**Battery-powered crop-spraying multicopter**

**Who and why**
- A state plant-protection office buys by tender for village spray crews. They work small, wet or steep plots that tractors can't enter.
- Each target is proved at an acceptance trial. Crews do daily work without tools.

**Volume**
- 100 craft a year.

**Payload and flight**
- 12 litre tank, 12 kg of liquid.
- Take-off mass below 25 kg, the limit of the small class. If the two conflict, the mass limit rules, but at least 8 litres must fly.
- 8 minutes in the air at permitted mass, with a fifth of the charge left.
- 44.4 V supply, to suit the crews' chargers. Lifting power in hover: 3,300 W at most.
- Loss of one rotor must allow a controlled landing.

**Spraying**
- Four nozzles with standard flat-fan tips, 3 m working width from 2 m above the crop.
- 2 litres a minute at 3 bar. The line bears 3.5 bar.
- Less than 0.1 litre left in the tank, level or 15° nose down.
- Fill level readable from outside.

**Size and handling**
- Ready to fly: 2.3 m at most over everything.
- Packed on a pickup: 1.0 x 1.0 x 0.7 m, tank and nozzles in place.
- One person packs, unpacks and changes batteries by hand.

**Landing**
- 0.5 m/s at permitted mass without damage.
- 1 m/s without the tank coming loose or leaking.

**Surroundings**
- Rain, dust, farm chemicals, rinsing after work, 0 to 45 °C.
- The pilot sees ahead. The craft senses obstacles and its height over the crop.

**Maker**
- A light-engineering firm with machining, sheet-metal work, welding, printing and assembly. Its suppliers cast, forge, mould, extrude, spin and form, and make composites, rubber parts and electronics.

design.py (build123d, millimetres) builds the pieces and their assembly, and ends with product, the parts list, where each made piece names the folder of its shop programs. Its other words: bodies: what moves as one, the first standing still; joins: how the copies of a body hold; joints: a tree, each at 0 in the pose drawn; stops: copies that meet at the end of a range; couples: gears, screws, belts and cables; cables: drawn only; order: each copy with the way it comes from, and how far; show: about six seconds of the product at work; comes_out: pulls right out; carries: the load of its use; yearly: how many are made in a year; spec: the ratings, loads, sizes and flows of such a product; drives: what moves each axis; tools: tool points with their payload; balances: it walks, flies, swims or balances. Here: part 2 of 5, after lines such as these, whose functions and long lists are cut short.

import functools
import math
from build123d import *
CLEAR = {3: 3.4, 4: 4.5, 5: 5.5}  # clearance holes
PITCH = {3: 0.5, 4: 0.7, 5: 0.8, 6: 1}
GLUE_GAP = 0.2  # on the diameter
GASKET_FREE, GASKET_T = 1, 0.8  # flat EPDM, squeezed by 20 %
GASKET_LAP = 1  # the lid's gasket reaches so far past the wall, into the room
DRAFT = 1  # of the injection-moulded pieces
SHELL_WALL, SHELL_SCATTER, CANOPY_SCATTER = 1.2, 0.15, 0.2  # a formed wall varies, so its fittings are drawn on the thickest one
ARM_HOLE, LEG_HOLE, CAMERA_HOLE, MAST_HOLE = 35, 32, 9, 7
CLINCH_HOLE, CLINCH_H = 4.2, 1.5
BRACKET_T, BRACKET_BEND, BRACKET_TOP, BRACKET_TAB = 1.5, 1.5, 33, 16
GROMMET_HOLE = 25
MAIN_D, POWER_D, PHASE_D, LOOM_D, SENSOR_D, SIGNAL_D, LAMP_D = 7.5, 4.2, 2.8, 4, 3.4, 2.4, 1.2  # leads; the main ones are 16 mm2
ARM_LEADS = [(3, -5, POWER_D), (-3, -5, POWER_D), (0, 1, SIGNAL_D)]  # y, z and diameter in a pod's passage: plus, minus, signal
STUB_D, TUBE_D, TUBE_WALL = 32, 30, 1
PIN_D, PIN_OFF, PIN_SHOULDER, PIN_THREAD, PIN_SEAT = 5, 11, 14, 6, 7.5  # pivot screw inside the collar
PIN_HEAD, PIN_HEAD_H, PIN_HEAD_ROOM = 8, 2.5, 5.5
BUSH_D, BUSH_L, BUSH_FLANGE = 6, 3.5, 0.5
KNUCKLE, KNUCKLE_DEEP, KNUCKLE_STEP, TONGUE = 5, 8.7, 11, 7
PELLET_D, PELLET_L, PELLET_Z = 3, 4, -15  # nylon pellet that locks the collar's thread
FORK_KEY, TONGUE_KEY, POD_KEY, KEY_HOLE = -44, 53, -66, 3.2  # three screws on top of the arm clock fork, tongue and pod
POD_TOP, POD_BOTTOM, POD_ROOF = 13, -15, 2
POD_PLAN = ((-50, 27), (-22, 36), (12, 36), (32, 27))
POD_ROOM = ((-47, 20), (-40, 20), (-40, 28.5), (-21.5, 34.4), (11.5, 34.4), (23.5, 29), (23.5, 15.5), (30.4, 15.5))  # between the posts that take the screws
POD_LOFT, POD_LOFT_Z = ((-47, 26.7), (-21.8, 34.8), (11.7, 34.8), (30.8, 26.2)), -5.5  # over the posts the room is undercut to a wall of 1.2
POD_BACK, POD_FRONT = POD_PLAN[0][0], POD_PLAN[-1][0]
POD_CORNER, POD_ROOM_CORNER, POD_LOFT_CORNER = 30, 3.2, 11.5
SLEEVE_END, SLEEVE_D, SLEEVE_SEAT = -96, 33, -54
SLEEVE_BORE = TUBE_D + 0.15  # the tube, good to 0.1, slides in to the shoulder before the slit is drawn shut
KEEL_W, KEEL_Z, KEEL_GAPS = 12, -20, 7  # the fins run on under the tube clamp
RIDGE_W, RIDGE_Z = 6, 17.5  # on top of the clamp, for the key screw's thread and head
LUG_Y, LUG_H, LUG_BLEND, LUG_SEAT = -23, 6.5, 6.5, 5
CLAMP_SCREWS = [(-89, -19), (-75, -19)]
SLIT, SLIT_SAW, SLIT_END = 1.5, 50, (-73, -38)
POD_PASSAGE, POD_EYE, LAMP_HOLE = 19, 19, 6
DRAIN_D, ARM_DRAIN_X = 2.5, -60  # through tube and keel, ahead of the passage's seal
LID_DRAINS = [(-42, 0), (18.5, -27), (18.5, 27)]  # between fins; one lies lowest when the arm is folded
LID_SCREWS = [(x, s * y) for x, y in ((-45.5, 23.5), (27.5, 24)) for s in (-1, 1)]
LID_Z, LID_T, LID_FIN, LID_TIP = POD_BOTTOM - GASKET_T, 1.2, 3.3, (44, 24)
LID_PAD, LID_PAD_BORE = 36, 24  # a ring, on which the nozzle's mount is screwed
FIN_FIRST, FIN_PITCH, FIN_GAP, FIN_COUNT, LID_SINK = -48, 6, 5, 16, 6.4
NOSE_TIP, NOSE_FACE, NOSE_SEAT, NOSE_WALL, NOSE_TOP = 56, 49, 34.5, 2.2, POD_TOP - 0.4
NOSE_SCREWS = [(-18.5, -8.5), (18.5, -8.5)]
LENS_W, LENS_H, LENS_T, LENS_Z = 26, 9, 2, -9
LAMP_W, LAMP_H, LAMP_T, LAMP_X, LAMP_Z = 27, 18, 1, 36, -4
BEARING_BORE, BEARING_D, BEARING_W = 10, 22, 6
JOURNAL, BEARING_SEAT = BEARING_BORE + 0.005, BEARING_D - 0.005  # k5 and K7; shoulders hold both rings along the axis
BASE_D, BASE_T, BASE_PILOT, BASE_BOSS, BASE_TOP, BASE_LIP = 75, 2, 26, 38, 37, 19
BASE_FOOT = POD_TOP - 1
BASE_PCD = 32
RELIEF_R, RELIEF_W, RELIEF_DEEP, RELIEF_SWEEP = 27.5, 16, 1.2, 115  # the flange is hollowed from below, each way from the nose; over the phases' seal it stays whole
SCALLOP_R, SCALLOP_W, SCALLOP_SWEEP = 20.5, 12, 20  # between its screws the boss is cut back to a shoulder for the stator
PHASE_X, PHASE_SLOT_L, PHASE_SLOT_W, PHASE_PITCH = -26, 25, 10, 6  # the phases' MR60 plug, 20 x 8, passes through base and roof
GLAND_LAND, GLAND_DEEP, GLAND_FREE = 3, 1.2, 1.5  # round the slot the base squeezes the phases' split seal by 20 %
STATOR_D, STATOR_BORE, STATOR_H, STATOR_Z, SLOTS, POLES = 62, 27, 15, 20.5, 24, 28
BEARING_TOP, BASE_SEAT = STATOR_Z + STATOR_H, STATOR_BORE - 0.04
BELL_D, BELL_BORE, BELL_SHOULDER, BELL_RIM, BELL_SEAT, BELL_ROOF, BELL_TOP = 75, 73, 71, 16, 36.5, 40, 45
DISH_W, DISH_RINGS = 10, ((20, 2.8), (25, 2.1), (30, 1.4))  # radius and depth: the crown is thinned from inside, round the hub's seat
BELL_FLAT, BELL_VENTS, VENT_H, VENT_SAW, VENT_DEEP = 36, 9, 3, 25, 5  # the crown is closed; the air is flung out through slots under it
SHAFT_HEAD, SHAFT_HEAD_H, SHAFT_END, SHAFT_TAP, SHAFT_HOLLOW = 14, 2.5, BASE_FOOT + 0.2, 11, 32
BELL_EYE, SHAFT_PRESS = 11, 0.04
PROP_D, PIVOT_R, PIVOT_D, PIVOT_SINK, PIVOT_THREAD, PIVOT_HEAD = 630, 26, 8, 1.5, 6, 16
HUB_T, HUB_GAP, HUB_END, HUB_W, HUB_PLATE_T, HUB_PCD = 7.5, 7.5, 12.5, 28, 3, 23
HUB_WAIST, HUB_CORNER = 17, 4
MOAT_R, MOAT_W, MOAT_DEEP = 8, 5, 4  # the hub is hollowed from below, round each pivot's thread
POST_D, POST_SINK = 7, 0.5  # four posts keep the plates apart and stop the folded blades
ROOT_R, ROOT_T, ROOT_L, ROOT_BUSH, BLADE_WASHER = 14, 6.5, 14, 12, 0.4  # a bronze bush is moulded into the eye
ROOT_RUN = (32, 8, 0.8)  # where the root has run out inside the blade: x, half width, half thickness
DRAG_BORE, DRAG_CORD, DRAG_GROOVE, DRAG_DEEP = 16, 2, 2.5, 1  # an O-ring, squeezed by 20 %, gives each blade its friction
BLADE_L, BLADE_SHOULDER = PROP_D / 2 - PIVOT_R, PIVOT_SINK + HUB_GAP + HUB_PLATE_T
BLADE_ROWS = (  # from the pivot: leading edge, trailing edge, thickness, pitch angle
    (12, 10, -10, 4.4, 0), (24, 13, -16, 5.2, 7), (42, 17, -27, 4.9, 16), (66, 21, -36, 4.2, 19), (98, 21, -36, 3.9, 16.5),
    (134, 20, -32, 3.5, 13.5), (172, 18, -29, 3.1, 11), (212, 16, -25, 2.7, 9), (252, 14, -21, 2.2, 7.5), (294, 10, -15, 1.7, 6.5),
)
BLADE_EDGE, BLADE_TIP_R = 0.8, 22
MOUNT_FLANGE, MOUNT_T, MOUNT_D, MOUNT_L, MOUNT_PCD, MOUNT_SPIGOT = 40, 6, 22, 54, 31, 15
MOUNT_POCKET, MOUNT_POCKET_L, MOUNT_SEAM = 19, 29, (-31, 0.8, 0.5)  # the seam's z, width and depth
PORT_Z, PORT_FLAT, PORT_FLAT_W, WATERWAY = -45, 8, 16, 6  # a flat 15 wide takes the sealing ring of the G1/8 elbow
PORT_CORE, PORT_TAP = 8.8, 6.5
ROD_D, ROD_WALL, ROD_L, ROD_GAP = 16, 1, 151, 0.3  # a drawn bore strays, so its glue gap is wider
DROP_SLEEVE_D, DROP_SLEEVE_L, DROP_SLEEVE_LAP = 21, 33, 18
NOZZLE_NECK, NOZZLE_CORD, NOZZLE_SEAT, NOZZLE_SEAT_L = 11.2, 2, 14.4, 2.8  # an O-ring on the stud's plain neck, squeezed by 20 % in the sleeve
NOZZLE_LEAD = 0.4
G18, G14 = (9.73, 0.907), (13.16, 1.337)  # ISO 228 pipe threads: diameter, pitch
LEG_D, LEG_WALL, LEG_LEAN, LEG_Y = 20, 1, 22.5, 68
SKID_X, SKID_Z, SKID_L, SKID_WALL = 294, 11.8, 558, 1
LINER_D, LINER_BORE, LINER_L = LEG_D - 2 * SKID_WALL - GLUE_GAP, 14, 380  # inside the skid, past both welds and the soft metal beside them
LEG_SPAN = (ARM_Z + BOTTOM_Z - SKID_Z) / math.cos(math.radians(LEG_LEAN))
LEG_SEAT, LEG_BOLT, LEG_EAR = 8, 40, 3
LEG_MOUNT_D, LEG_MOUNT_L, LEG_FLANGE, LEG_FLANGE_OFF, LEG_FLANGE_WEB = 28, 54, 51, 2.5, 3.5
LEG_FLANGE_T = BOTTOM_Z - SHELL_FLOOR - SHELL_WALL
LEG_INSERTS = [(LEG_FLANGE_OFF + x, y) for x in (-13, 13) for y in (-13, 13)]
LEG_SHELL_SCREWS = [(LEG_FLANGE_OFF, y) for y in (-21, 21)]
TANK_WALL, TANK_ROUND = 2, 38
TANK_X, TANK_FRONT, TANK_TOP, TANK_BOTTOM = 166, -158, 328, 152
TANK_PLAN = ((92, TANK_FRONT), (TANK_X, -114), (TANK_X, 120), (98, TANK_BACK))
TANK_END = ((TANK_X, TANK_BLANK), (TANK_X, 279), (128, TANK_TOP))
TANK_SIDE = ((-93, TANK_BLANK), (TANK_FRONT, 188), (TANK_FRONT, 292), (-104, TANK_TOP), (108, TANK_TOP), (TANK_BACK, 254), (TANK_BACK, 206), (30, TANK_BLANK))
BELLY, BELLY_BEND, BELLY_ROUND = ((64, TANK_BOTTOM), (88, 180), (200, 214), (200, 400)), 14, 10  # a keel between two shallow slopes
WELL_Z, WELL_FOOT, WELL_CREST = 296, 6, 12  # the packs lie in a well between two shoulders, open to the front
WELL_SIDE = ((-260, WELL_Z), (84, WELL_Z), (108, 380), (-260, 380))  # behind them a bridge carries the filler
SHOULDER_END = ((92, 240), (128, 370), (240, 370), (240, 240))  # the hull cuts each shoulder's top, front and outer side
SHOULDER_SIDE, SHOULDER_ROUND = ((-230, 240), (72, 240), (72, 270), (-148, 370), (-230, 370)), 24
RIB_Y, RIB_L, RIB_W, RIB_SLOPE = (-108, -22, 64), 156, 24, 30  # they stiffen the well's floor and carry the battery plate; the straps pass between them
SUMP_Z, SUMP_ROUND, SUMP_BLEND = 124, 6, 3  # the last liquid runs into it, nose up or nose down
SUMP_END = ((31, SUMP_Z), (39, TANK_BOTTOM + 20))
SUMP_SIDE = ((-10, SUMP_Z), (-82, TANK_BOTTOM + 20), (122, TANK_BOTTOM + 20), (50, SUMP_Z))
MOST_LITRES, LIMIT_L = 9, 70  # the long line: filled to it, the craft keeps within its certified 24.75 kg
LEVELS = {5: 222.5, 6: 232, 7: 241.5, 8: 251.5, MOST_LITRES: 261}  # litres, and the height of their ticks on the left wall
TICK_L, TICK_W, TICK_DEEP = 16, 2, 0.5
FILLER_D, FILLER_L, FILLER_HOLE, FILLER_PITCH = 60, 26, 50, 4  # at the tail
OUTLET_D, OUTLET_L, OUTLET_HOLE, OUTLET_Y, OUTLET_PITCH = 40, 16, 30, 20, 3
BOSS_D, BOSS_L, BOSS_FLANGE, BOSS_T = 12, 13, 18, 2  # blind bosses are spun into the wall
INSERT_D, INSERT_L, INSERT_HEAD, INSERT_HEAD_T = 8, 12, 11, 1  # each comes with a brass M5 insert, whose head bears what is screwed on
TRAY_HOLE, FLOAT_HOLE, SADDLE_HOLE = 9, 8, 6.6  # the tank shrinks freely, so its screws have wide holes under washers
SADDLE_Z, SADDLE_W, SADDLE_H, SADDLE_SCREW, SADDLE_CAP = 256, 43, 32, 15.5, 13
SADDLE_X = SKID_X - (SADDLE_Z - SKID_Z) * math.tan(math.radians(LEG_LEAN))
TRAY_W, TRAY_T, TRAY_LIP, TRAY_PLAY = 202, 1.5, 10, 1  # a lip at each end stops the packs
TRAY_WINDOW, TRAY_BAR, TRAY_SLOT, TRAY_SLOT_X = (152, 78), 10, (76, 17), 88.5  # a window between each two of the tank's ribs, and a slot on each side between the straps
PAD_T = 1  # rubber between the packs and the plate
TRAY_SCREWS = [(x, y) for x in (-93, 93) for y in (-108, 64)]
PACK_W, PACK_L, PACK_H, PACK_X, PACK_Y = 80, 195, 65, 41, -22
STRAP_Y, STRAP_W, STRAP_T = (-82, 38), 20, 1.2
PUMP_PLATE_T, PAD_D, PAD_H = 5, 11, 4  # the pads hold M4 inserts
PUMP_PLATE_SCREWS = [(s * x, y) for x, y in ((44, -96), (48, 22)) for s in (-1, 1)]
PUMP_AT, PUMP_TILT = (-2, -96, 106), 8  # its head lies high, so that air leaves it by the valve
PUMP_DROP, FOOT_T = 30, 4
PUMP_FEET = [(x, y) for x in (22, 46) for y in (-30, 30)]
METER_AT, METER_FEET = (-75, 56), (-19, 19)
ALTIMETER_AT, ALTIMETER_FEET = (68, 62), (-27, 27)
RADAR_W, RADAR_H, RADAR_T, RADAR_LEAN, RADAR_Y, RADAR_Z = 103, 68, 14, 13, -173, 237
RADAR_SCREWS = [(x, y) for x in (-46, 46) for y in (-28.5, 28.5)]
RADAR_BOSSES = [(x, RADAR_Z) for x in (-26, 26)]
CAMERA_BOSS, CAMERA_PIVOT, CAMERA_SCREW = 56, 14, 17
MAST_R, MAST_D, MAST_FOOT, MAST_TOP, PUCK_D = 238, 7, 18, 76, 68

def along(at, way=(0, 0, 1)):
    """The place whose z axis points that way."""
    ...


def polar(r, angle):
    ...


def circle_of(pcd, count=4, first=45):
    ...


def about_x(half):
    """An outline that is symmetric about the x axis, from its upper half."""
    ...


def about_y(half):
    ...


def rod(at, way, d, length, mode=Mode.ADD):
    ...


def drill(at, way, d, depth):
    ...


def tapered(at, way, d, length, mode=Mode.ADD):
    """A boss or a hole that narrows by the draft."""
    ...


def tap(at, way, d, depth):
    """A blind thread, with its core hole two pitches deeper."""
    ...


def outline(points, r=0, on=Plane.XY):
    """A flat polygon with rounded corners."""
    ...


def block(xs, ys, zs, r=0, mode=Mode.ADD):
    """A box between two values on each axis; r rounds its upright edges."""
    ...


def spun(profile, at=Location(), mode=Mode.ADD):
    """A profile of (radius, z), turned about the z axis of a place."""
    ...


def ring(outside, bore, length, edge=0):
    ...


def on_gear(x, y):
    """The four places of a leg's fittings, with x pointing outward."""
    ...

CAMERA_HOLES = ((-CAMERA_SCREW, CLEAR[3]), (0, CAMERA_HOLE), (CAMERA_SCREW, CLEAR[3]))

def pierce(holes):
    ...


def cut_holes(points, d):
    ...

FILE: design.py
# ---------------------------------------------------------------- pod

def pod_sketch(plan=POD_PLAN, corner=0):
    """The flanks' bends are rounded widely, and every other corner by so much."""
    with BuildSketch() as sketch:
        add(outline(about_x(plan)))
        bends = sketch.vertices().filter_by_position(Axis.X, POD_PLAN[1][0] - 1, POD_PLAN[2][0] + 1)
        others = sketch.vertices() - bends
        fillet(bends, POD_CORNER)
        if corner:
            fillet([sketch.vertices().sort_by_distance(v)[0] for v in others], corner)
    return sketch.face()


def pod_room_sketch():
    return pod_sketch(POD_ROOM, POD_ROOM_CORNER)


def pod_loft_sketch():
    return pod_sketch(POD_LOFT, POD_LOFT_CORNER)


def phase_slot(land=0):
    """The way for the phases' plug, or with its land the seat of their seal."""
    with BuildSketch() as sketch:
        with Locations((PHASE_X, 0)):
            SlotOverall(PHASE_SLOT_L + 2 * land, PHASE_SLOT_W + 2 * land, rotation=90)
    return sketch.face()


def sleeve_sketch():
    """The tube clamp's section, in y and z."""
    with BuildSketch() as sketch:
        Circle(SLEEVE_D / 2)
        Rectangle(-LUG_Y, 2 * LUG_H, align=(Align.MAX, Align.CENTER))
        fillet(sketch.vertices().filter_by_position(Axis.X, LUG_Y + 1, -1), LUG_BLEND)
        fillet(sketch.vertices().group_by(Axis.X)[0], 1.5)
        for wide, z in ((KEEL_W, KEEL_Z), (RIDGE_W, RIDGE_Z)):
            flank = polar(SLEEVE_D / 2, math.degrees(math.atan2(z, wide / 2) - math.copysign(math.acos(SLEEVE_D / 2 / math.hypot(wide / 2, z)), z)))
            add(outline(about_y([(wide / 2, z), flank])))
    return sketch.face()


KEEL_X = [FIN_FIRST - FIN_PITCH * (k + 1) for k in range(KEEL_GAPS)]
KEEL_FLOOR = -SLEEVE_D / 2 - 0.2


def make_pod_housing():
    up, down = (0, 0, 1), (0, 0, -1)
    with BuildPart() as part:
        extrude(Pos(0, 0, POD_BOTTOM) * pod_sketch(), POD_TOP - POD_BOTTOM, dir=up)
        extrude(Plane.YZ.offset(SLEEVE_END) * sleeve_sketch(), POD_BACK - SLEEVE_END, dir=(1, 0, 0))
        extrude(Pos(0, 0, POD_BOTTOM) * pod_room_sketch(), POD_LOFT_Z - POD_BOTTOM, dir=up, mode=Mode.SUBTRACT)
        extrude(Pos(0, 0, POD_LOFT_Z) * pod_loft_sketch(), POD_TOP - POD_ROOF - POD_LOFT_Z, dir=up, mode=Mode.SUBTRACT)
        drill((SLEEVE_END, 0, 0), (1, 0, 0), SLEEVE_BORE, SLEEVE_SEAT - SLEEVE_END)
        spun([(0, 0), (SLEEVE_BORE / 2 + 0.5, 0), (0, SLEEVE_BORE / 2 + 0.5)], along((SLEEVE_END, 0, 0), (1, 0, 0)), Mode.SUBTRACT)
        drill((SLEEVE_SEAT, 0, 0), (1, 0, 0), POD_PASSAGE, 12)
        for x in KEEL_X:
            block((x - FIN_GAP / 2, x + FIN_GAP / 2), (-KEEL_W, KEEL_W), (KEEL_Z, KEEL_FLOOR), mode=Mode.SUBTRACT)
        drill((POD_KEY, 0, 0), up, 3, SLEEVE_D)  # tapped M3
        drill((ARM_DRAIN_X, 0, 0), down, DRAIN_D, SLEEVE_D)
        with BuildSketch():
            with Locations((SLIT_END[0] - 30, SLIT_END[1])):
                SlotCenterToCenter(60, SLIT_SAW)
        extrude(amount=SLIT / 2, both=True, mode=Mode.SUBTRACT)
        for x, y in CLAMP_SCREWS:
            drill((x, y, LUG_SEAT), up, 6.5, SLEEVE_D)
            drill((x, y, 0), up, CLEAR[3], LUG_SEAT)
            drill((x, y, 0), down, 3, SLEEVE_D)
        drill((0, 0, POD_TOP), down, BASE_PILOT + 0.05, POD_TOP - BASE_FOOT)
        for land, deep in ((GLAND_LAND, GLAND_DEEP), (0, POD_ROOF)):
            extrude(Pos(0, 0, POD_TOP) * phase_slot(land), deep, dir=down, mode=Mode.SUBTRACT)
        for x, y, d in [(0, 0, POD_EYE), *((x, y, CLEAR[3]) for x, y in circle_of(BASE_PCD))]:
            drill((x, y, POD_TOP), down, d, POD_ROOF)
        for x, y in LID_SCREWS:
            tap((x, y, POD_BOTTOM), up, 3, 7)
        for y, z in NOSE_SCREWS:
            tap((POD_FRONT, y, z), (-1, 0, 0), 3, 6)
        drill((POD_FRONT, 0, 0), (-1, 0, 0), LAMP_HOLE, 5)
    return part.part


def lid_sketch():
    return pod_sketch([*POD_PLAN, LID_TIP])


def lid_gasket_sketch():
    with BuildSketch() as sketch:
        add(pod_sketch())
        add(offset(pod_room_sketch(), -GASKET_LAP, mode=Mode.PRIVATE), mode=Mode.SUBTRACT)
        cut_holes(LID_SCREWS, CLEAR[3])
    return sketch.face()


def make_lid_gasket():
    """Drawn free."""
    with BuildPart() as part:
        extrude(lid_gasket_sketch(), GASKET_FREE, dir=(0, 0, 1))
    return part.part


PHASE_LEADS = [-PHASE_PITCH, 0, PHASE_PITCH]  # along the slot


def phase_sleeve_sketch():
    """One of two like halves, which close round the three leads; drawn free."""
    with BuildSketch() as sketch:
        add(Pos(-PHASE_X, 0) * phase_slot(GLAND_LAND + 0.1))
        split(bisect_by=Plane.YZ)
        cut_holes([(0, y) for y in PHASE_LEADS], PHASE_D)
    return sketch.face()


def make_phase_sleeve():
    with BuildPart() as part:
        extrude(phase_sleeve_sketch(), GLAND_FREE, dir=(0, 0, 1))
    return part.part


def nose_gasket_sketch():
    """In y and z."""
    with BuildSketch() as sketch:
        add(outline(about_y([(POD_PLAN[-1][1], POD_BOTTOM + GASKET_FREE - GASKET_T), (POD_PLAN[-1][1], NOSE_TOP)])))
        Circle(LAMP_HOLE / 2, mode=Mode.SUBTRACT)
        cut_holes(NOSE_SCREWS, CLEAR[3])
    return sketch.face()


def make_nose_gasket():
    """Drawn free."""
    with BuildPart() as part:
        extrude(nose_gasket_sketch(), GASKET_FREE, dir=(0, 0, 1))
    return part.part


def fin_gaps():
    """x of each gap between fins, and the y at which it stops short of the nozzle's pad."""
    reach = (LID_PAD + FIN_GAP) / 2
    xs = [FIN_FIRST + FIN_PITCH * k for k in range(FIN_COUNT)]
    return [(x, round(math.sqrt(reach ** 2 - x ** 2), 1) if abs(x) < reach else 0) for x in xs]


def make_pod_lid():
    """The controller's heat sink; z = 0 lies against the housing."""
    deep = LID_T + LID_FIN
    with BuildPart() as part:
        extrude(lid_sketch(), deep, dir=(0, 0, -1))
        with BuildSketch(Plane.XY.offset(-deep)):
            for x, stop in fin_gaps():
                with Locations((x, stop + 25), (x, -stop - 25)):
                    SlotCenterToCenter(50, FIN_GAP, rotation=90)
            Circle(LID_PAD_BORE / 2)
            with Locations(*LID_SCREWS):
                Circle(LID_SINK / 2)
        extrude(amount=LID_FIN, mode=Mode.SUBTRACT)
        for x, y in LID_SCREWS:
            drill((x, y, 0), (0, 0, -1), CLEAR[3], deep)
        for x, y in LID_DRAINS:
            drill((x, y, 0), (0, 0, -1), DRAIN_D, deep)
        for x, y in circle_of(MOUNT_PCD):  # tapped M3
            drill((x, y, 0), (0, 0, -1), 3, deep)
    return part.part


def nose_skin(wall=0.0):
    """The pod's nose as a solid, or the room inside it."""
    half, fall = POD_PLAN[-1][1] - wall, math.tan(math.radians(DRAFT))
    low, high, face, tip, step = POD_BOTTOM + wall / 2, NOSE_TOP - wall, NOSE_FACE - 1.5 * wall, NOSE_TIP - wall, 0.8 * wall
    with BuildPart() as part:
        side = [(POD_FRONT, low), (face, low + fall * (face - POD_FRONT)), (face, step - 3.5), (tip, step - 1), (tip, high - fall * (tip - POD_FRONT)), (POD_FRONT, high)]
        extrude(outline(side, on=Plane.XZ), half, both=True)
        extrude(outline(about_x([(POD_FRONT, half), (NOSE_TIP, half - 6)])), POD_TOP - POD_BOTTOM, both=True, mode=Mode.INTERSECT)
        spun([(0, POD_BOTTOM), (tip, POD_BOTTOM), (tip, 3 - 0.4 * wall), (NOSE_TIP - 11 - 0.4 * wall, high), (0, high)], mode=Mode.INTERSECT)
    return part.part


def nose_body():
    """With the recesses of its front: the lens and two screw heads."""
    w, h = LENS_W / 2 + 0.2, LENS_H / 2 + 0.2
    with BuildPart() as part:
        add(nose_skin())
        block((NOSE_FACE - LENS_T, NOSE_TIP), (-w, w), (LENS_Z - h, LENS_Z + h), mode=Mode.SUBTRACT)
        for y, z in NOSE_SCREWS:
            tapered((NOSE_TIP, y, z), (-1, 0, 0), 6.6, NOSE_TIP - NOSE_SEAT, Mode.SUBTRACT)
    return part.part


def make_pod_nose():
    def core(ys, zs, x, mode):
        corners = [(ys[0], zs[0]), (ys[1], zs[0]), (ys[1], zs[1]), (ys[0], zs[1])]
        extrude(outline(corners, 0.5, Plane.YZ.offset(POD_FRONT)), x - POD_FRONT, dir=(1, 0, 0), taper=DRAFT, mode=mode)

    w, h = LAMP_W / 2, LAMP_H / 2
    with BuildPart() as pockets:
        core((-w + 1, w - 1), (LAMP_Z - h + 0.7, LAMP_Z + h - 0.7), NOSE_TIP, Mode.ADD)
        core((-w + 1, w - 1), (LAMP_Z + h + 1.8, POD_TOP), NOSE_TIP, Mode.ADD)
        for side in (-1, 1):
            core(sorted((side * (w + 1.8), side * 2 * w)), (-3, POD_TOP), NOSE_TIP, Mode.ADD)
        add(nose_skin(NOSE_WALL), mode=Mode.INTERSECT)
    with BuildPart() as part:
        add(nose_body())
        add(pockets.part, mode=Mode.SUBTRACT)
        core((-w - 0.3, w + 0.3), (LAMP_Z - h - 0.3, LAMP_Z + h + 0.3), LAMP_X + LAMP_T, Mode.SUBTRACT)
        core((-LENS_W / 2 + 1.2, LENS_W / 2 - 1.2), (LENS_Z - LENS_H / 2 + 1.5, LENS_Z + LENS_H / 2 - 1), NOSE_FACE - LENS_T, Mode.SUBTRACT)
        for y, z in NOSE_SCREWS:
            tapered((POD_FRONT, y, z), (1, 0, 0), CLEAR[3] + 0.25, NOSE_SEAT - POD_FRONT, Mode.SUBTRACT)
    return part.part


def lens_sketch():
    with BuildSketch() as sketch:
        RectangleRounded(LENS_W, LENS_H, 1)
    return sketch.face()


def make_lamp_lens():
    with BuildPart() as part:
        extrude(lens_sketch(), LENS_T)
    return part.part


def make_lamp_board():
    with BuildPart() as part:
        with BuildSketch():
            Rectangle(LAMP_W, LAMP_H)
        extrude(amount=LAMP_T)
    return part.part


# ---------------------------------------------------------------- motor and propeller

def bent_slot(r, wide, sweep, middle=0):
    with BuildSketch() as sketch:
        SlotArc(Edge.make_three_point_arc(*(polar(r, middle + a) for a in (-sweep, 0, sweep))), wide)
    return sketch.face()


def base_relief():
    return bent_slot(RELIEF_R, RELIEF_W, RELIEF_SWEEP)


def base_scallops():
    return [bent_slot(SCALLOP_R, SCALLOP_W, SCALLOP_SWEEP, middle) for middle in range(0, 360, 90)]


def make_motor_base():
    flange, seat = POD_TOP + BASE_T, BASE_SEAT / 2
    with BuildPart() as part:
        spun([(BEARING_SEAT / 2 + 0.3, BASE_FOOT), (BASE_PILOT / 2 - 0.3, BASE_FOOT), (BASE_PILOT / 2, BASE_FOOT + 0.3), (BASE_PILOT / 2, POD_TOP), (BASE_D / 2, POD_TOP),
              (BASE_D / 2, flange), (BASE_BOSS / 2, flange), (BASE_BOSS / 2, STATOR_Z), (seat, STATOR_Z), (seat, BASE_TOP - 0.5), (seat - 0.5, BASE_TOP),
              (BASE_LIP / 2, BASE_TOP), (BASE_LIP / 2, BEARING_TOP), (BEARING_SEAT / 2, BEARING_TOP), (BEARING_SEAT / 2, BASE_FOOT + 0.3)])
        for x, y in circle_of(BASE_PCD):  # tapped M3
            drill((x, y, POD_TOP), (0, 0, 1), 3, STATOR_Z - POD_TOP)
        extrude(Pos(0, 0, POD_TOP) * phase_slot(), BASE_T, dir=(0, 0, 1), mode=Mode.SUBTRACT)
        extrude(Pos(0, 0, POD_TOP) * base_relief(), RELIEF_DEEP, dir=(0, 0, 1), mode=Mode.SUBTRACT)
        for scallop in base_scallops():
            extrude(Pos(0, 0, flange) * scallop, STATOR_Z - flange, dir=(0, 0, 1), mode=Mode.SUBTRACT)
    return part.part


BEARING_SPACER = (BEARING_D - 0.1, 19, BEARING_TOP - BASE_FOOT - 2 * BEARING_W)  # outside, bore, length
SHAFT_SPACER = (13.5, BEARING_BORE + 0.1, BELL_ROOF - BEARING_TOP)
INNER_SPACER = (*SHAFT_SPACER[:2], BEARING_SPACER[2])
SLINGER_D, SLINGER_LIFT = BASE_LIP - 0.4, 0.5


def make_bearing_spacer():
    return ring(*BEARING_SPACER, 0.3)


def make_inner_spacer():
    """Between the inner rings, so that the shaft's screw doesn't clamp through the balls."""
    return ring(*INNER_SPACER, 0.3)


def shaft_spacer_profile():
    """From the face on the bearing's inner ring, round to the face under the bell."""
    foot, r, top = SHAFT_SPACER[0] / 2, SLINGER_D / 2, SHAFT_SPACER[2]
    return [(foot, 0), (foot, SLINGER_LIFT), (r, SLINGER_LIFT), (r, top - 0.3), (r - 0.3, top)]

def make_shaft_spacer():
    """A slinger too: it fills the base's lip over the top bearing, and throws water off."""
    _, bore, length = SHAFT_SPACER
    with BuildPart() as part:
        spun([(bore / 2, 0), *shaft_spacer_profile(), (bore / 2, length)])
    return part.part


def bell_crown():
    """The bell's outside, from the rim to the flat that carries the hub."""
    r = BELL_D / 2
    return [(r - 0.3, BELL_RIM), (r, BELL_RIM + 0.3), (r, BELL_ROOF + 0.5), (r - 2, BELL_ROOF + 2.5), (BELL_FLAT / 2, BELL_TOP)]


VENT_R = (BELL_D + VENT_SAW) / 2 - VENT_DEEP  # to the middle of each slot's arc


def make_motor_bell():
    with BuildPart() as part:
        spun([*bell_crown(), (BELL_EYE / 2 + 0.3, BELL_TOP), (BELL_EYE / 2, BELL_TOP - 0.3), (BELL_EYE / 2, BELL_ROOF), (BELL_SHOULDER / 2, BELL_ROOF), (BELL_SHOULDER / 2, BELL_SEAT),
              (BELL_BORE / 2, BELL_SEAT), (BELL_BORE / 2, BELL_RIM + 0.3), (BELL_BORE / 2 + 0.3, BELL_RIM)])
        with BuildSketch(Plane.XY.offset(BELL_ROOF)):
            with PolarLocations(VENT_R, BELL_VENTS):
                Circle(VENT_SAW / 2)
        extrude(amount=-VENT_H, mode=Mode.SUBTRACT)
        for r, deep in DISH_RINGS:
            add(Pos(0, 0, BELL_ROOF) * ring(2 * r + DISH_W, 2 * r - DISH_W, deep), mode=Mode.SUBTRACT)
        for x, y in circle_of(HUB_PCD):  # tapped M3
            drill((x, y, BELL_ROOF), (0, 0, 1), 3, BELL_TOP - BELL_ROOF)
    return part.part


def shaft_profile():
    r, seat, head, top = JOURNAL / 2, (BELL_EYE + SHAFT_PRESS) / 2, (SHAFT_HEAD - 0.04) / 2, BELL_TOP + SHAFT_HEAD_H
    return [(r - 0.4, SHAFT_END), (r, SHAFT_END + 0.4), (r, BELL_ROOF + 0.2), (seat, BELL_ROOF + 1), (seat, BELL_TOP), (head, BELL_TOP), (head, top - 0.5), (head - 0.5, top)]


def make_motor_shaft():
    """Its head carries the thrust of the bell and centres the hub."""
    with BuildPart() as part:
        spun([(0, SHAFT_END), *shaft_profile(), (0, BELL_TOP + SHAFT_HEAD_H)])
        tap((0, 0, SHAFT_END), (0, 0, 1), 6, SHAFT_TAP)
        drill((0, 0, SHAFT_END), (0, 0, 1), 6 - PITCH[6], SHAFT_HOLLOW)
    return part.part


PIVOTS_XY = [(PIVOT_R, 0), (-PIVOT_R, 0)]


def hub_sketch():
    with BuildSketch() as sketch:
        with Locations(*PIVOTS_XY):
            Circle(HUB_END)
        waist = HUB_W / 2
        slope = math.atan2(waist, waist - PIVOT_R) - math.acos(HUB_END / math.hypot(PIVOT_R - waist, waist))
        touch = (PIVOT_R + HUB_END * math.cos(slope), HUB_END * math.sin(slope))
        add(outline(about_x([(-touch[0], touch[1]), (-waist, waist), (waist, waist), touch])))
    return sketch.face()


def make_prop_hub():
    """Each blade screw's shoulder stands in a close bore, so that its thread bears no shear."""
    down = (0, 0, -1)
    with BuildPart() as part:
        extrude(hub_sketch(), HUB_T, dir=(0, 0, 1))
        drill((0, 0, HUB_T), down, SHAFT_HEAD, HUB_T)
        for x, y in circle_of(HUB_PCD):
            drill((x, y, HUB_T), down, CLEAR[3], HUB_T)
            drill((x, y, HUB_T), down, POST_D + 0.1, POST_SINK)
        for x, y in PIVOTS_XY:
            drill((x, y, HUB_T), down, 6, HUB_T)  # tapped M6
            drill((x, y, HUB_T), down, PIVOT_D, PIVOT_SINK)
            add(Pos(x, y, HUB_T - DRAG_DEEP) * ring(DRAG_BORE + DRAG_CORD + DRAG_GROOVE, DRAG_BORE + DRAG_CORD - DRAG_GROOVE, DRAG_DEEP), mode=Mode.SUBTRACT)
            add(Pos(x, y) * ring(2 * MOAT_R + MOAT_W, 2 * MOAT_R - MOAT_W, MOAT_DEEP), mode=Mode.SUBTRACT)
    return part.part


def hub_plate_sketch():
    with BuildSketch() as sketch:
        with Locations(*PIVOTS_XY):
            Circle(HUB_END - 0.5)
        Rectangle(2 * PIVOT_R, HUB_WAIST)
        RectangleRounded(HUB_W - 3, HUB_W - 3, HUB_CORNER)
        Circle(5, mode=Mode.SUBTRACT)
        cut_holes(circle_of(HUB_PCD), CLEAR[3])
    return sketch.face()


def make_hub_plate():
    with BuildPart() as part:
        extrude(hub_plate_sketch(), HUB_PLATE_T, dir=(0, 0, 1))
        for x, y in PIVOTS_XY:
            drill((x, y, 0), (0, 0, 1), PIVOT_D, HUB_PLATE_T)
    return part.part


def aerofoil(x, lead, trail, thick, angle):
    """One section of the blade: a round nose, a belly flatter than the back, and a land at the trailing edge."""
    slope, back = math.tan(math.radians(angle)), []
    for t, full in ((1, 0), (0.8, 0.42), (0.55, 0.82), (0.3, 1), (0.12, 0.86), (0.03, 0.5)):
        y = lead + (trail - lead) * t
        back.append((y, full * (thick - BLADE_EDGE), BLADE_EDGE / 2 * min(1, 0.4 + 5 * t)))
    upper = [Vector(x, y, y * slope + 0.7 * h + land) for y, h, land in back]
    lower = [Vector(x, y, y * slope - 0.3 * h - land) for y, h, land in back[::-1]]
    points = [*upper, Vector(x, lead, lead * slope), *lower]
    steps = [-1, -0.82, -0.6, -0.37, -0.19, -0.075, 0]
    skin = Edge.make_spline(points, parameters=[*steps, *(-s for s in steps[-2::-1])])
    return Wire([skin, Edge.make_line(points[-1], points[0])])


def root_section(x, wide, high):
    """The root's section, drafted both ways from its middle plane."""
    edge = wide - high * math.tan(math.radians(DRAFT))
    return outline(about_y([(edge, -high), (wide, 0), (edge, high)]), on=Plane.YZ.offset(x))


@functools.cache
def blade_body():
    """The anticlockwise blade without its hole; its pivot is the z axis."""
    with BuildPart() as part:
        add(Solid.make_loft([aerofoil(*row) for row in BLADE_ROWS]))
        tip = (BLADE_ROWS[-1][1] + BLADE_ROWS[-1][2]) / 2
        with BuildSketch():
            with Locations((BLADE_L - BLADE_TIP_R, tip)):
                Rectangle(40, 60, align=(Align.MIN, Align.CENTER))
                Circle(BLADE_TIP_R, mode=Mode.SUBTRACT)
                Rectangle(4, 60, align=(Align.MIN, Align.CENTER), mode=Mode.SUBTRACT)
        extrude(amount=10, both=True, mode=Mode.SUBTRACT)
        with BuildSketch():
            Circle(ROOT_R)
            Rectangle(ROOT_L, 2 * ROOT_R, align=(Align.MIN, Align.CENTER))
        extrude(amount=ROOT_T / 2, both=True, taper=DRAFT)
        loft([root_section(ROOT_L - 1, ROOT_R, ROOT_T / 2), root_section(*ROOT_RUN)], ruled=True)
    return part.part


def make_blade_ccw():
    """At 5,800 rpm it pulls 2.5 kN: 24 MPa beside the bush, 63 MPa at its edge and 32 MPa under it."""
    with BuildPart() as part:
        add(blade_body())
        drill((0, 0, -ROOT_T), (0, 0, 1), ROOT_BUSH, 2 * ROOT_T)
    return part.part


def make_blade_cw():
    with BuildPart() as part:
        add(mirror(make_blade_ccw(), Plane.XZ, mode=Mode.PRIVATE))
    return part.part


# ---------------------------------------------------------------- drop nozzle

def nozzle_mount_profile():
    spigot, end = (ROD_D - 2 * ROD_WALL - ROD_GAP) / 2, -MOUNT_L - MOUNT_SPIGOT
    return [(spigot - 0.5, end), (spigot, end + 0.5), (spigot, -MOUNT_L), (MOUNT_D / 2 - 1, -MOUNT_L), (MOUNT_D / 2, -MOUNT_L + 1), (MOUNT_D / 2, -MOUNT_T - 1),
            (MOUNT_D / 2 + 1, -MOUNT_T), (MOUNT_FLANGE / 2 - 0.5, -MOUNT_T), (MOUNT_FLANGE / 2, -MOUNT_T + 0.5), (MOUNT_FLANGE / 2, 0)]


WATERWAY_TOP = PORT_Z + 7


def make_nozzle_mount():
    """The hose comes in at the G1/8 port, and the liquid runs down the rod."""
    end = -MOUNT_L - MOUNT_SPIGOT
    with BuildPart() as part:
        spun([(0, end), *nozzle_mount_profile(), (0, 0)])
        drill((0, 0, 0), (0, 0, -1), MOUNT_POCKET, MOUNT_POCKET_L)
        z, wide, deep = MOUNT_SEAM
        add(Pos(0, 0, z - wide) * ring(MOUNT_D + 2, MOUNT_D - 2 * deep, wide), mode=Mode.SUBTRACT)
        drill((0, 0, end), (0, 0, 1), WATERWAY, WATERWAY_TOP - end)
        block((-MOUNT_D, -PORT_FLAT), (-MOUNT_D, MOUNT_D), (-MOUNT_L, PORT_Z + PORT_FLAT_W / 2), mode=Mode.SUBTRACT)
        drill((-PORT_FLAT, 0, PORT_Z), (1, 0, 0), G18[0], PORT_TAP)
        drill((-PORT_FLAT, 0, PORT_Z), (1, 0, 0), PORT_CORE, PORT_FLAT)
        for x, y in circle_of(MOUNT_PCD):
            drill((x, y, 0), (0, 0, -1), CLEAR[3], MOUNT_T)
    return part.part


def make_drop_rod():
    return ring(ROD_D, ROD_D - 2 * ROD_WALL, ROD_L)


def nozzle_seat_profile():
    r = NOZZLE_SEAT / 2
    return [(r + NOZZLE_LEAD / 2, 0), (r, NOZZLE_LEAD), (r, NOZZLE_SEAT_L)]


def make_nozzle_sleeve():
    """Bonded over the rod's end; the nozzle's stud screws into its G1/4 thread from z = 0, through the seat of the O-ring."""
    with BuildPart() as part:
        add(ring(DROP_SLEEVE_D, G14[0], DROP_SLEEVE_L, 0.8))
        spun([(0, 0), *nozzle_seat_profile(), (0, NOZZLE_SEAT_L)], mode=Mode.SUBTRACT)
        drill((0, 0, DROP_SLEEVE_L), (0, 0, -1), ROD_D + GLUE_GAP, DROP_SLEEVE_LAP)
    return part.part


# ---------------------------------------------------------------- landing gear

LEG_DOWN = Vector(math.sin(math.radians(LEG_LEAN)), 0, -math.cos(math.radians(LEG_LEAN)))
LEG_FIT = LEG_D + 0.3
LEG_BOLT_SEAT = LEG_MOUNT_D / 2 + 0.3


def make_leg():
    """Coped to the skid, whose axis is y, and TIG welded to it."""
    with BuildPart() as part:
        add(Pos(0, 0, LEG_EAR) * ring(LEG_D, LEG_D - 2 * LEG_WALL, LEG_SPAN - LEG_SEAT - LEG_EAR))
        drill((0, -LEG_D, 0), (0, 1, 0), LEG_D, 2 * LEG_D)
        drill((0, -LEG_D, LEG_SPAN - LEG_BOLT), (0, 1, 0), 4.2, 2 * LEG_D)
    return part.part


def make_skid():
    return ring(LEG_D, LEG_D - 2 * SKID_WALL, SKID_L)


def make_skid_liner():
    """It takes most of the skid's bending, and bridges both welds."""
    return ring(LINER_D, LINER_BORE, LINER_L, 0.5)


def make_leg_mount():
    """Its flange lies on the shell's floor, its bosses reach the bottom plate, and its socket passes out through the floor."""
    floor, up, down = -LEG_FLANGE_T, (0, 0, 1), (0, 0, -1)
    with BuildPart() as part:
        rod(LEG_DOWN * 6, LEG_DOWN, LEG_MOUNT_D, LEG_MOUNT_L - 6)
        chamfer(part.faces().filter_by(GeomType.PLANE).sort_by(Axis.Z)[0].edges(), 1.5)
        rod((LEG_FLANGE_OFF, 0, floor), up, LEG_FLANGE, LEG_FLANGE_WEB)
        for x, y, d in [*((x, y, 11) for x, y in LEG_INSERTS), *((x, y, 7) for x, y in LEG_SHELL_SCREWS)]:
            rod((x, y, floor), up, d, LEG_FLANGE_T)
        rod(LEG_DOWN * LEG_BOLT - Vector(0, LEG_BOLT_SEAT, 0), (0, 1, 0), 9, 2 * LEG_BOLT_SEAT)
        drill(LEG_DOWN * LEG_SEAT, LEG_DOWN, LEG_FIT, LEG_MOUNT_L)
        drill(LEG_DOWN * LEG_BOLT - Vector(0, LEG_MOUNT_D, 0), (0, 1, 0), 4.3, 2 * LEG_MOUNT_D)
        for x, y in LEG_INSERTS:
            drill((x, y, 0), down, 5, 9.5)
        for x, y in LEG_SHELL_SCREWS:
            drill((x, y, 0), down, 2.3, LEG_FLANGE_T)
    return part.part


SADDLE_BACK = TANK_X + BOSS_T - SADDLE_X
SADDLE_PLANE = Plane((0, 0, 0), x_dir=(0, 1, 0), z_dir=(math.cos(math.radians(LEG_LEAN)), 0, math.sin(math.radians(LEG_LEAN))))


def saddle_body():
    """Between the tank's bosses and the leg, whose axis passes through the origin."""
    with BuildPart() as part:
        with BuildSketch(Plane.YZ.offset(SADDLE_BACK)):
            RectangleRounded(SADDLE_W, SADDLE_H, 4)
        extrude(amount=40, taper=DRAFT)
        split(bisect_by=SADDLE_PLANE.offset(-0.5), keep=Keep.BOTTOM)
        drill(LEG_DOWN * -SADDLE_H, LEG_DOWN, LEG_D, 2 * SADDLE_H)
    return part.part


def make_tank_saddle():
    back, w, h = Plane.YZ.offset(SADDLE_BACK), SADDLE_W / 2 - 2.5, SADDLE_H / 2 - 2.5
    with BuildPart() as pockets:
        extrude(outline(about_x([(-9, h), (9, h)]), 1.5, back), 40, dir=(1, 0, 0), taper=DRAFT)
        for a in (-1, 1):
            for b in (-1, 1):
                extrude(outline([(a * 11.5, b * 6), (a * w, b * 6), (a * w, b * h), (a * 11.5, b * h)], 1.5, back), 40, dir=(1, 0, 0), taper=DRAFT)
        split(bisect_by=SADDLE_PLANE.offset(-3.5), keep=Keep.BOTTOM)
        drill(LEG_DOWN * -SADDLE_H, LEG_DOWN, LEG_D + 6, 2 * SADDLE_H)
    with BuildPart() as part:
        add(saddle_body())
        add(pockets.part, mode=Mode.SUBTRACT)
        for y in (-SADDLE_SCREW, SADDLE_SCREW):
            tapered((SADDLE_BACK, y, 0), (1, 0, 0), SADDLE_HOLE + 0.9, 30, Mode.SUBTRACT)
    return part.part


def make_saddle_cap():
    """The tank's two screws draw it onto the leg."""
    with BuildPart() as part:
        rod(LEG_DOWN * -12, LEG_DOWN, LEG_D + 8, 24)
        for y in (-SADDLE_SCREW, SADDLE_SCREW):
            rod((SADDLE_CAP, y, 0), (-1, 0, 0), 12, 20)
        with BuildSketch(SADDLE_PLANE):
            RectangleRounded(SADDLE_W + 1, 23, 4)
        extrude(amount=6)
        split(bisect_by=SADDLE_PLANE.offset(0.5), keep=Keep.TOP)
        drill(LEG_DOWN * -SADDLE_H, LEG_DOWN, LEG_D, 2 * SADDLE_H)
        for y in (-SADDLE_SCREW, SADDLE_SCREW):
            drill((SADDLE_CAP, y, 0), (-1, 0, 0), SADDLE_HOLE, 20)
    return part.part


# ---------------------------------------------------------------- tank and what it carries

FILLER_FOOT = Vector(0, *((a + b) / 2 for a, b in zip(TANK_SIDE[4], TANK_SIDE[5])))
FILLER_WAY = Vector(0, TANK_SIDE[4][1] - TANK_SIDE[5][1], TANK_SIDE[5][0] - TANK_SIDE[4][0]).normalized()
FILLER = along(FILLER_FOOT + FILLER_WAY * FILLER_L, FILLER_WAY)
OUTLET = Pos(0, OUTLET_Y, SUMP_Z - OUTLET_L) * Rot(0, 180, 0)


def faceted(views, radius, wall):
    """Views cut a faceted core, which grows by the corner radius."""
    with BuildPart() as part:
        for k, (points, plane) in enumerate(views):
            view = outline(list(points)).outer_wire().offset_2d(-radius, Kind.INTERSECTION)
            extrude(plane * Face(view), 400, both=True, mode=Mode.INTERSECT if k else Mode.ADD)
        offset(amount=radius - wall, kind=Kind.ARC)
    return part.part


def grown(points, radius, by, plane):
    """A rounded profile, grown by so much and drawn out right through the tank."""
    section = outline(list(points), radius)
    return extrude(plane * (Face(section.outer_wire().offset_2d(by)) if by else section), 300, both=True, mode=Mode.PRIVATE)


def blend(part, tool, mode, radius):
    """Joins or cuts, and rounds the edges that this makes."""
    before = part.part
    add(tool, mode=mode)
    fillet(new_edges(before, tool, combined=part.part), radius)


def battery_well(wall):
    """What is taken off the hull's top: all but the shoulders, the bridge and the ribs."""
    shoulder = faceted(((SHOULDER_END, Plane.XZ), (SHOULDER_SIDE, Plane.YZ)), SHOULDER_ROUND, wall)
    shrink = 2 * wall * math.tan(math.radians(RIB_SLOPE) / 2)
    with BuildPart() as part:
        add(grown(WELL_SIDE, WELL_FOOT, wall, Plane.YZ))
        for side in (shoulder, shoulder.mirror(Plane.YZ)):
            blend(part, side, Mode.SUBTRACT, WELL_FOOT + wall)
        with BuildSketch(Plane.XY.offset(WELL_Z - wall)), Locations(*((0, y) for y in RIB_Y)):
            SlotOverall(RIB_L - shrink, RIB_W - shrink)
        extrude(amount=BOSS_T, taper=90 - RIB_SLOPE, mode=Mode.SUBTRACT)
    return part.part


@functools.cache
def tank_body(wall=0.0):
    """The tank as a solid, or the room inside it."""
    with BuildPart() as part:
        add(faceted(((about_y(TANK_PLAN), Plane.XY), (about_y(TANK_END), Plane.XZ), (TANK_SIDE, Plane.YZ)), TANK_ROUND, wall))
        blend(part, grown(about_y(BELLY), BELLY_BEND, -wall, Plane.XZ), Mode.INTERSECT, BELLY_ROUND - wall)
        blend(part, battery_well(wall), Mode.SUBTRACT, WELL_CREST - wall)
        blend(part, faceted(((about_y(SUMP_END), Plane.XZ), (SUMP_SIDE, Plane.YZ)), SUMP_ROUND, wall), Mode.ADD, SUMP_BLEND + wall)
        for litres, z in LEVELS.items() if not wall else ():
            half = (LIMIT_L if litres == MOST_LITRES else TICK_L) / 2
            block((-TANK_X - 1, TICK_DEEP - TANK_X), (-half, half), (z - TICK_W / 2, z + TICK_W / 2), mode=Mode.SUBTRACT)
    return part.part


def tank_bosses():
    """The places of the M5 bosses on the wall, z pointing out of the tank: sides, well, bottom, front."""
    sides = [leg * along((0, y, SADDLE_Z), (1, 0, 0)) for leg in on_gear(TANK_X, LEG_Y) for y in (-SADDLE_SCREW, SADDLE_SCREW)]
    top = [along((x, y, WELL_Z)) for x, y in TRAY_SCREWS]
    bottom = [along((x, y, TANK_BOTTOM), (0, 0, -1)) for x, y in PUMP_PLATE_SCREWS]
    return sides + top + bottom + [along((x, TANK_FRONT, z), (0, -1, 0)) for x, z in RADAR_BOSSES]


def tank_holes():
    return [(FILLER * Pos(0, 0, -FILLER_L), FILLER_HOLE), (OUTLET * Pos(0, 0, -OUTLET_L), OUTLET_HOLE), *((place, BOSS_D) for place in tank_bosses())]


def make_tank():
    with BuildPart() as part:
        add(tank_body())
        add(tank_body(TANK_WALL), mode=Mode.SUBTRACT)
        pierce([(place * Pos(0, 0, -1), d) for place, d in tank_holes()])
    return part.part


PACK_SPAN, TRAY_HALF = PACK_X + PACK_W / 2, (PACK_L + TRAY_PLAY) / 2 + PAD_T  # to the inside of a lip


def tray_windows():
    with BuildSketch() as sketch:
        with Locations(*((s * (PACK_SPAN + 1), y) for s in (-1, 1) for y in STRAP_Y)):
            SlotOverall(STRAP_W + 6, 4, rotation=90)
        with Locations((0, PACK_Y)), GridLocations(0, TRAY_WINDOW[1] + TRAY_BAR, 1, 2):
            RectangleRounded(*TRAY_WINDOW, 10)
        with Locations((0, PACK_Y)), GridLocations(2 * TRAY_SLOT_X, 0, 2, 1):
            SlotOverall(*TRAY_SLOT, rotation=90)
        with Locations(*TRAY_SCREWS):
            Circle(TRAY_HOLE / 2)
    return sketch.sketch


def make_battery_plate():
    half, t = TRAY_HALF + TRAY_T, TRAY_T
    with BuildPart() as part:
        with BuildSketch(Plane.YZ) as side:
            with Locations((PACK_Y, 0)):
                Polygon((-half, 0), (half, 0), (half, TRAY_LIP), (half - t, TRAY_LIP), (half - t, t), (t - half, t), (t - half, TRAY_LIP), (-half, TRAY_LIP), align=None)
            fillet(side.vertices().group_by(Axis.Y)[1], BRACKET_BEND)
            fillet(side.vertices().group_by(Axis.Y)[0], BRACKET_BEND + t)
        extrude(amount=TRAY_W / 2, both=True)
        extrude(tray_windows(), t, dir=(0, 0, 1), mode=Mode.SUBTRACT)
    return part.part


def make_battery_pad():
    """It lines the plate and both lips."""
    half, high, t = TRAY_HALF, TRAY_LIP - TRAY_T, PAD_T
    with BuildPart() as part:
        with BuildSketch(Plane.YZ) as side:
            Polygon((-half, 0), (half, 0), (half, high), (half - t, high), (half - t, t), (t - half, t), (t - half, high), (-half, high), align=None)
            fillet(side.vertices().group_by(Axis.Y)[0], BRACKET_BEND)
        extrude(amount=PACK_SPAN, both=True)
    return part.part


METER_SCREWS = [(METER_AT[0] + x, METER_AT[1]) for x in METER_FEET]
ALTIMETER_SCREWS = [(ALTIMETER_AT[0], ALTIMETER_AT[1] + y) for y in ALTIMETER_FEET]
PUMP = Pos(*PUMP_AT) * Rot(0, PUMP_TILT, 0)
UNDER_TANK = Pos(0, 0, TANK_BOTTOM - BOSS_T - PUMP_PLATE_T)
UNDER_PADS = UNDER_TANK * Pos(0, 0, -PAD_H)
PLATE_PADS = ((PUMP * Pos(0, 0, PUMP_DROP), PUMP_FEET), (UNDER_PADS, METER_SCREWS + ALTIMETER_SCREWS))
PUMP_PLATE = ((-57, -106), (8, -106), (16, -133), (57, -133), (57, 14), (76, 28), (76, 97), (60, 97), (39, 32), (39, -58), (16, -58), (8, -86), (-39, -86),
              (-39, 64), (-102, 64), (-102, 48), (-57, 30))


def make_pump_plate():
    """Four posts lean the pump; two arms reach back on either side of the sump, with pads for flow meter and height radar."""
    under = Plane(UNDER_TANK)
    with BuildPart() as part:
        for face, points in PLATE_PADS:
            add([face * Pos(x, y) * Solid.make_cylinder(PAD_D / 2, 24) for x, y in points])
        split(bisect_by=under, keep=Keep.BOTTOM)
        with BuildSketch(under):
            add(outline(PUMP_PLATE, 4))
            cut_holes(PUMP_PLATE_SCREWS, FLOAT_HOLE)
        extrude(amount=PUMP_PLATE_T)
        for face, points in PLATE_PADS:
            add([face * Pos(x, y) * Solid.make_cylinder(2.5, PAD_H + PUMP_PLATE_T) for x, y in points], mode=Mode.SUBTRACT)
    return part.part


RADAR = Pos(0, RADAR_Y, RADAR_Z) * Rot(90 - RADAR_LEAN, 0, 0)  # the radar's back, z pointing forward
RADAR_TAB_T, RADAR_WEB, RADAR_SEAT = 3, 5, 22  # the web is recessed for the bosses' flanges


def make_radar_bracket():
    """A wedge that leans the radar back; its origin lies on the tank's front, at the radar's height."""
    face = Pos(0, -TANK_FRONT, -RADAR_Z) * RADAR
    with BuildPart() as part:
        with BuildSketch(Plane(face)):
            RectangleRounded(RADAR_W - 2, RADAR_H - 2, 4)
        extrude(amount=-30)
        split(bisect_by=Plane.XZ, keep=Keep.TOP)
        with BuildSketch(Plane.XZ.offset(RADAR_WEB)):
            Rectangle(RADAR_W - 24, RADAR_H - 8)
            Rectangle(RADAR_W - 8, RADAR_H - 28)
        extrude(amount=30, mode=Mode.SUBTRACT)
        with BuildSketch(Plane.XZ):
            with Locations((0, RADAR_H / 2 + 2)):
                RectangleRounded(50, 20, 6)  # tab above the radar
        extrude(amount=RADAR_TAB_T)
        with BuildSketch(Plane.XZ):  # windows in the web
            RectangleRounded(22, 20, 4)
            with GridLocations(0, 42, 1, 2):
                RectangleRounded(70, 12, 4)
        extrude(amount=RADAR_WEB, mode=Mode.SUBTRACT)
        for x, z in RADAR_BOSSES:
            drill((x, 0, z - RADAR_Z), (0, -1, 0), FLOAT_HOLE, RADAR_WEB)
            drill((x, 0, z - RADAR_Z), (0, -1, 0), RADAR_SEAT, BOSS_T)
        add([face * Pos(x, y, -20) * Solid.make_cylinder(1.15, 20) for x, y in RADAR_SCREWS], mode=Mode.SUBTRACT)
    return part.part


CAMERA_EAR, CAMERA_STRIP, CAMERA_EYE = CAMERA_PIVOT + 7, 20, CAMERA_HOLE + 4  # the eye clears the grommet


def make_camera_bracket():
    """A channel; its back lies on the shell, and the camera tilts between its ears."""
    half, t = CAMERA_BOSS / 2 + BRACKET_T, BRACKET_T
    with BuildPart() as part:
        with BuildSketch(Plane.XZ) as side:
            Polygon((-half, 0), (half, 0), (half, CAMERA_EAR), (half - t, CAMERA_EAR), (half - t, t), (t - half, t), (t - half, CAMERA_EAR), (-half, CAMERA_EAR), align=None)
            fillet(side.vertices().group_by(Axis.Y)[1], BRACKET_BEND)
            fillet(side.vertices().group_by(Axis.Y)[0], BRACKET_BEND + t)
        extrude(amount=CAMERA_STRIP / 2, both=True)
        drill((-half, 0, CAMERA_PIVOT), (1, 0, 0), CLEAR[3], 2 * half)
        for x, d in [*CAMERA_HOLES, (0, CAMERA_EYE)]:
            drill((x, 0, 0), (0, 0, 1), d, t)
    return part.part


MAST_LUG = (-22, 5)  # y of the clamp screw, half the lug's height


def make_mast_clamp():
    """A slit ring on the stub, whose axis is x, with a socket for the antenna's mast."""
    y, half = MAST_LUG
    with BuildPart() as part:
        rod((-8, 0, 0), (1, 0, 0), STUB_D + 5, 16)
        spun([(0, 0), (7.5, 0), (7.5, MAST_FOOT + 1), (5.5, MAST_FOOT + 10), (0, MAST_FOOT + 10)])
        block((-4.5, 4.5), (y - 4, 0), (-half, half))
        drill((-8, 0, 0), (1, 0, 0), STUB_D, 16)
        drill((0, 0, MAST_FOOT), (0, 0, 1), MAST_D + 0.2, 10)
        block((-8, 8), (y - 4, 0), (-0.75, 0.75), mode=Mode.SUBTRACT)
        drill((0, y, -half), (0, 0, 1), CLEAR[3], 2 * half)
    return part.part


def make_mast():
    return ring(MAST_D, MAST_D - 2, MAST_TOP - MAST_FOOT)


# ---------------------------------------------------------------- standard parts

def hexagon(across, z0, z1, mode=Mode.ADD):
    extrude(outline(circle_of(across / math.cos(math.radians(30)), 6, 0), on=Plane.XY.offset(z0)), z1 - z0, dir=(0, 0, 1), mode=mode)


def shank(d, length):
    return [(0, -length), (0.38 * d, -length), (d / 2, 0.12 * d - length), (d / 2, 0)]


def make_cap_screw(d, length):
    """ISO 4762"""
    head, key = {3: (5.5, 2.5), 4: (7, 3), 5: (8.5, 4)}[d]
    with BuildPart() as part:
        spun([*shank(d, length), (head / 2, 0), (head / 2, 0.9 * d), (0.45 * head, d), (0, d)])
        hexagon(key, 0.45 * d, d, Mode.SUBTRACT)
    return part.part


def make_button_screw(d, length):
    """ISO 7380"""
    head, high, key = {3: (5.7, 1.65, 2), 4: (7.6, 2.2, 2.5), 5: (9.5, 2.75, 3), 6: (10.5, 3.3, 4)}[d]
    with BuildPart() as part:
        with BuildSketch(Plane.XZ):
            with BuildLine():
                Polyline((0.6 * key, high), (0, high), *shank(d, length), (head / 2, 0), (head / 2, 0.15 * high))
                ThreePointArc((head / 2, 0.15 * high), (0.39 * head, 0.66 * high), (0.6 * key, high))
            make_face()
        revolve(axis=Axis.Z)
        hexagon(key, 0.4 * high, high, Mode.SUBTRACT)
    return part.part


def make_tapping_screw(length):
    """2.9 mm, pan head"""
    with BuildPart() as part:
        spun([(0, -length), (0.3, -length), (1.45, 2.3 - length), (1.45, 0), (2.75, 0), (2.75, 1.4), (1.8, 2.4), (0, 2.4)])
        for xs, ys in (((-1.4, 1.4), (-0.3, 0.3)), ((-0.3, 0.3), (-1.4, 1.4))):
            block(xs, ys, (1.1, 2.4), mode=Mode.SUBTRACT)
    return part.part


def make_locknut(d):
    """ISO 10511"""
    across, high, total = {3: (5.5, 2.4, 4), 4: (7, 3.2, 5)}[d]
    with BuildPart() as part:
        hexagon(across, 0, high)
        spun([(0, high), (0.47 * across, high), (0.4 * across, total), (0, total)])
        drill((0, 0, 0), (0, 0, 1), d, total)
    return part.part


def make_clinch_nut():
    with BuildPart() as part:
        spun([(1.5, -0.9), (CLINCH_HOLE / 2, -0.9), (CLINCH_HOLE / 2, 0), (3.15, 0), (3.15, CLINCH_H), (1.5, CLINCH_H)])
    return part.part


def make_heat_insert():
    with BuildPart() as part:
        spun([(2, -8), (2.5, -8), (2.5, 0), (2, 0)])
    return part.part


def shoulder_screw(d, shoulder, thread, length, head, high):
    """With a low head, whose underside lies on z = 0; the shoulder is ground 0.04 under size."""
    r = d / 2 - 0.02
    with BuildPart() as part:
        spun([*shank(thread, shoulder + length)[:3], (thread / 2, -shoulder), (r, -shoulder), (r, 0), (head / 2, 0), (head / 2, high - 0.6), (head / 2 - 0.6, high), (0, high)])
        hexagon({4: 2.5, 6: 4}[thread], 0.3, high, Mode.SUBTRACT)
    return part.part


def make_hinge_pin():
    return shoulder_screw(PIN_D, PIN_SHOULDER, 4, PIN_THREAD, PIN_HEAD, PIN_HEAD_H)

def make_hinge_bush():
    """Its flange lies on z = 0."""
    r = BUSH_D / 2 + 0.01
    with BuildPart() as part:
        spun([(PIN_D / 2, BUSH_FLANGE), (KNUCKLE, BUSH_FLANGE), (KNUCKLE, 0), (r, 0), (r, BUSH_FLANGE - BUSH_L), (PIN_D / 2, BUSH_FLANGE - BUSH_L)])
    return part.part


def make_locking_pellet():
    with BuildPart() as part:
        rod((0, 0, 0), (0, 0, 1), PELLET_D + 0.1, PELLET_L - 0.1)
    return part.part


def make_drag_ring():
    with BuildPart() as part:
        Torus((DRAG_BORE + DRAG_CORD) / 2, DRAG_CORD / 2)
    return part.part


def make_blade_screw():
    return shoulder_screw(PIVOT_D, BLADE_SHOULDER, 6, PIVOT_THREAD, PIVOT_HEAD, 2.5)


def make_blade_bush():
    with BuildPart() as part:
        add(Pos(0, 0, -ROOT_T / 2) * ring(ROOT_BUSH, PIVOT_D, ROOT_T))
    return part.part


def make_tank_boss():
    """Its shank stands in the tank's hole and its flange is spun onto the wall, whose outside lies on z = 0. It is closed under its insert."""
    r, flange = BOSS_D / 2 - 0.1, BOSS_FLANGE / 2
    with BuildPart() as part:
        spun([(0, -BOSS_L), (r - 1, -BOSS_L), (r, 1 - BOSS_L), (r, 0), (flange, 0), (flange, BOSS_T), (0, BOSS_T)])
        drill((0, 0, BOSS_T), (0, 0, -1), INSERT_D, INSERT_L)
        drill((0, 0, BOSS_T), (0, 0, -1), INSERT_HEAD, INSERT_HEAD_T)
    return part.part


def make_tank_insert():
    """Flush with its boss, whose face lies on z = 0."""
    # the knurl and the groove that key it in the boss aren't drawn
    with BuildPart() as part:
        rod((0, 0, 0), (0, 0, -1), INSERT_D, INSERT_L)
        rod((0, 0, 0), (0, 0, -1), INSERT_HEAD, INSERT_HEAD_T)
        drill((0, 0, 0), (0, 0, -1), 5, INSERT_L)
    return part.part


def make_grommet(hole, bore, panel, lip, thick):
    """The panel's outside lies on z = 0."""
    r, eye, edge = hole / 2, bore / 2, 0.3 * thick
    flange = [(eye, thick - edge), (eye + edge, thick), (r + lip - 0.4 * thick, thick), (r + lip, thick / 2), (r + lip, 0), (r, 0)]
    with BuildPart() as part:
        spun([*flange, *((x, -panel - z) for x, z in flange[::-1])])
    return part.part


def make_lead_seal(hole, panel, lip, thick, leads):
    """A grommet that is closed but for one tight hole a lead; slits let the leads in from the side. Its waist is drawn free."""
    r = hole / 2
    flange = [(0, thick), (r + lip - 0.4 * thick, thick), (r + lip, thick / 2), (r + lip, 0), (r + lip / 3, 0)]
    with BuildPart() as part:
        spun([*flange, *((x, -panel - z) for x, z in flange[::-1])])
        for x, y, d in leads:
            drill((x, y, thick), (0, 0, -1), d, panel + 2 * thick)
    return part.part


def make_floor_grommet(leads):
    """It is fitted with z pointing down."""
    return make_lead_seal(GROMMET_HOLE, SHELL_WALL, 2.7, 2, [(x, -y, d) for x, y, d in leads])


def make_passage_seal():
    """A plug with two lips, drawn free, and one tight hole a lead; slits let the leads in from the side. Its flange lies on z = 0."""
    r, long = POD_PASSAGE / 2, POD_ROOM[0][0] - SLEEVE_SEAT
    lips = [p for z in (2, long - 2.5) for p in ((r, z - 1), (r + 0.6, z), (r, z + 1))]
    with BuildPart() as part:
        spun([(0, -1.5), (r + 2, -1.5), (r + 2, 0), (r, 0), *lips, (r - 0.8, long), (0, long)])
        for x, y, d in ARM_LEADS:
            drill((x, y, -1.5), (0, 0, 1), d, long + 1.5)
    return part.part
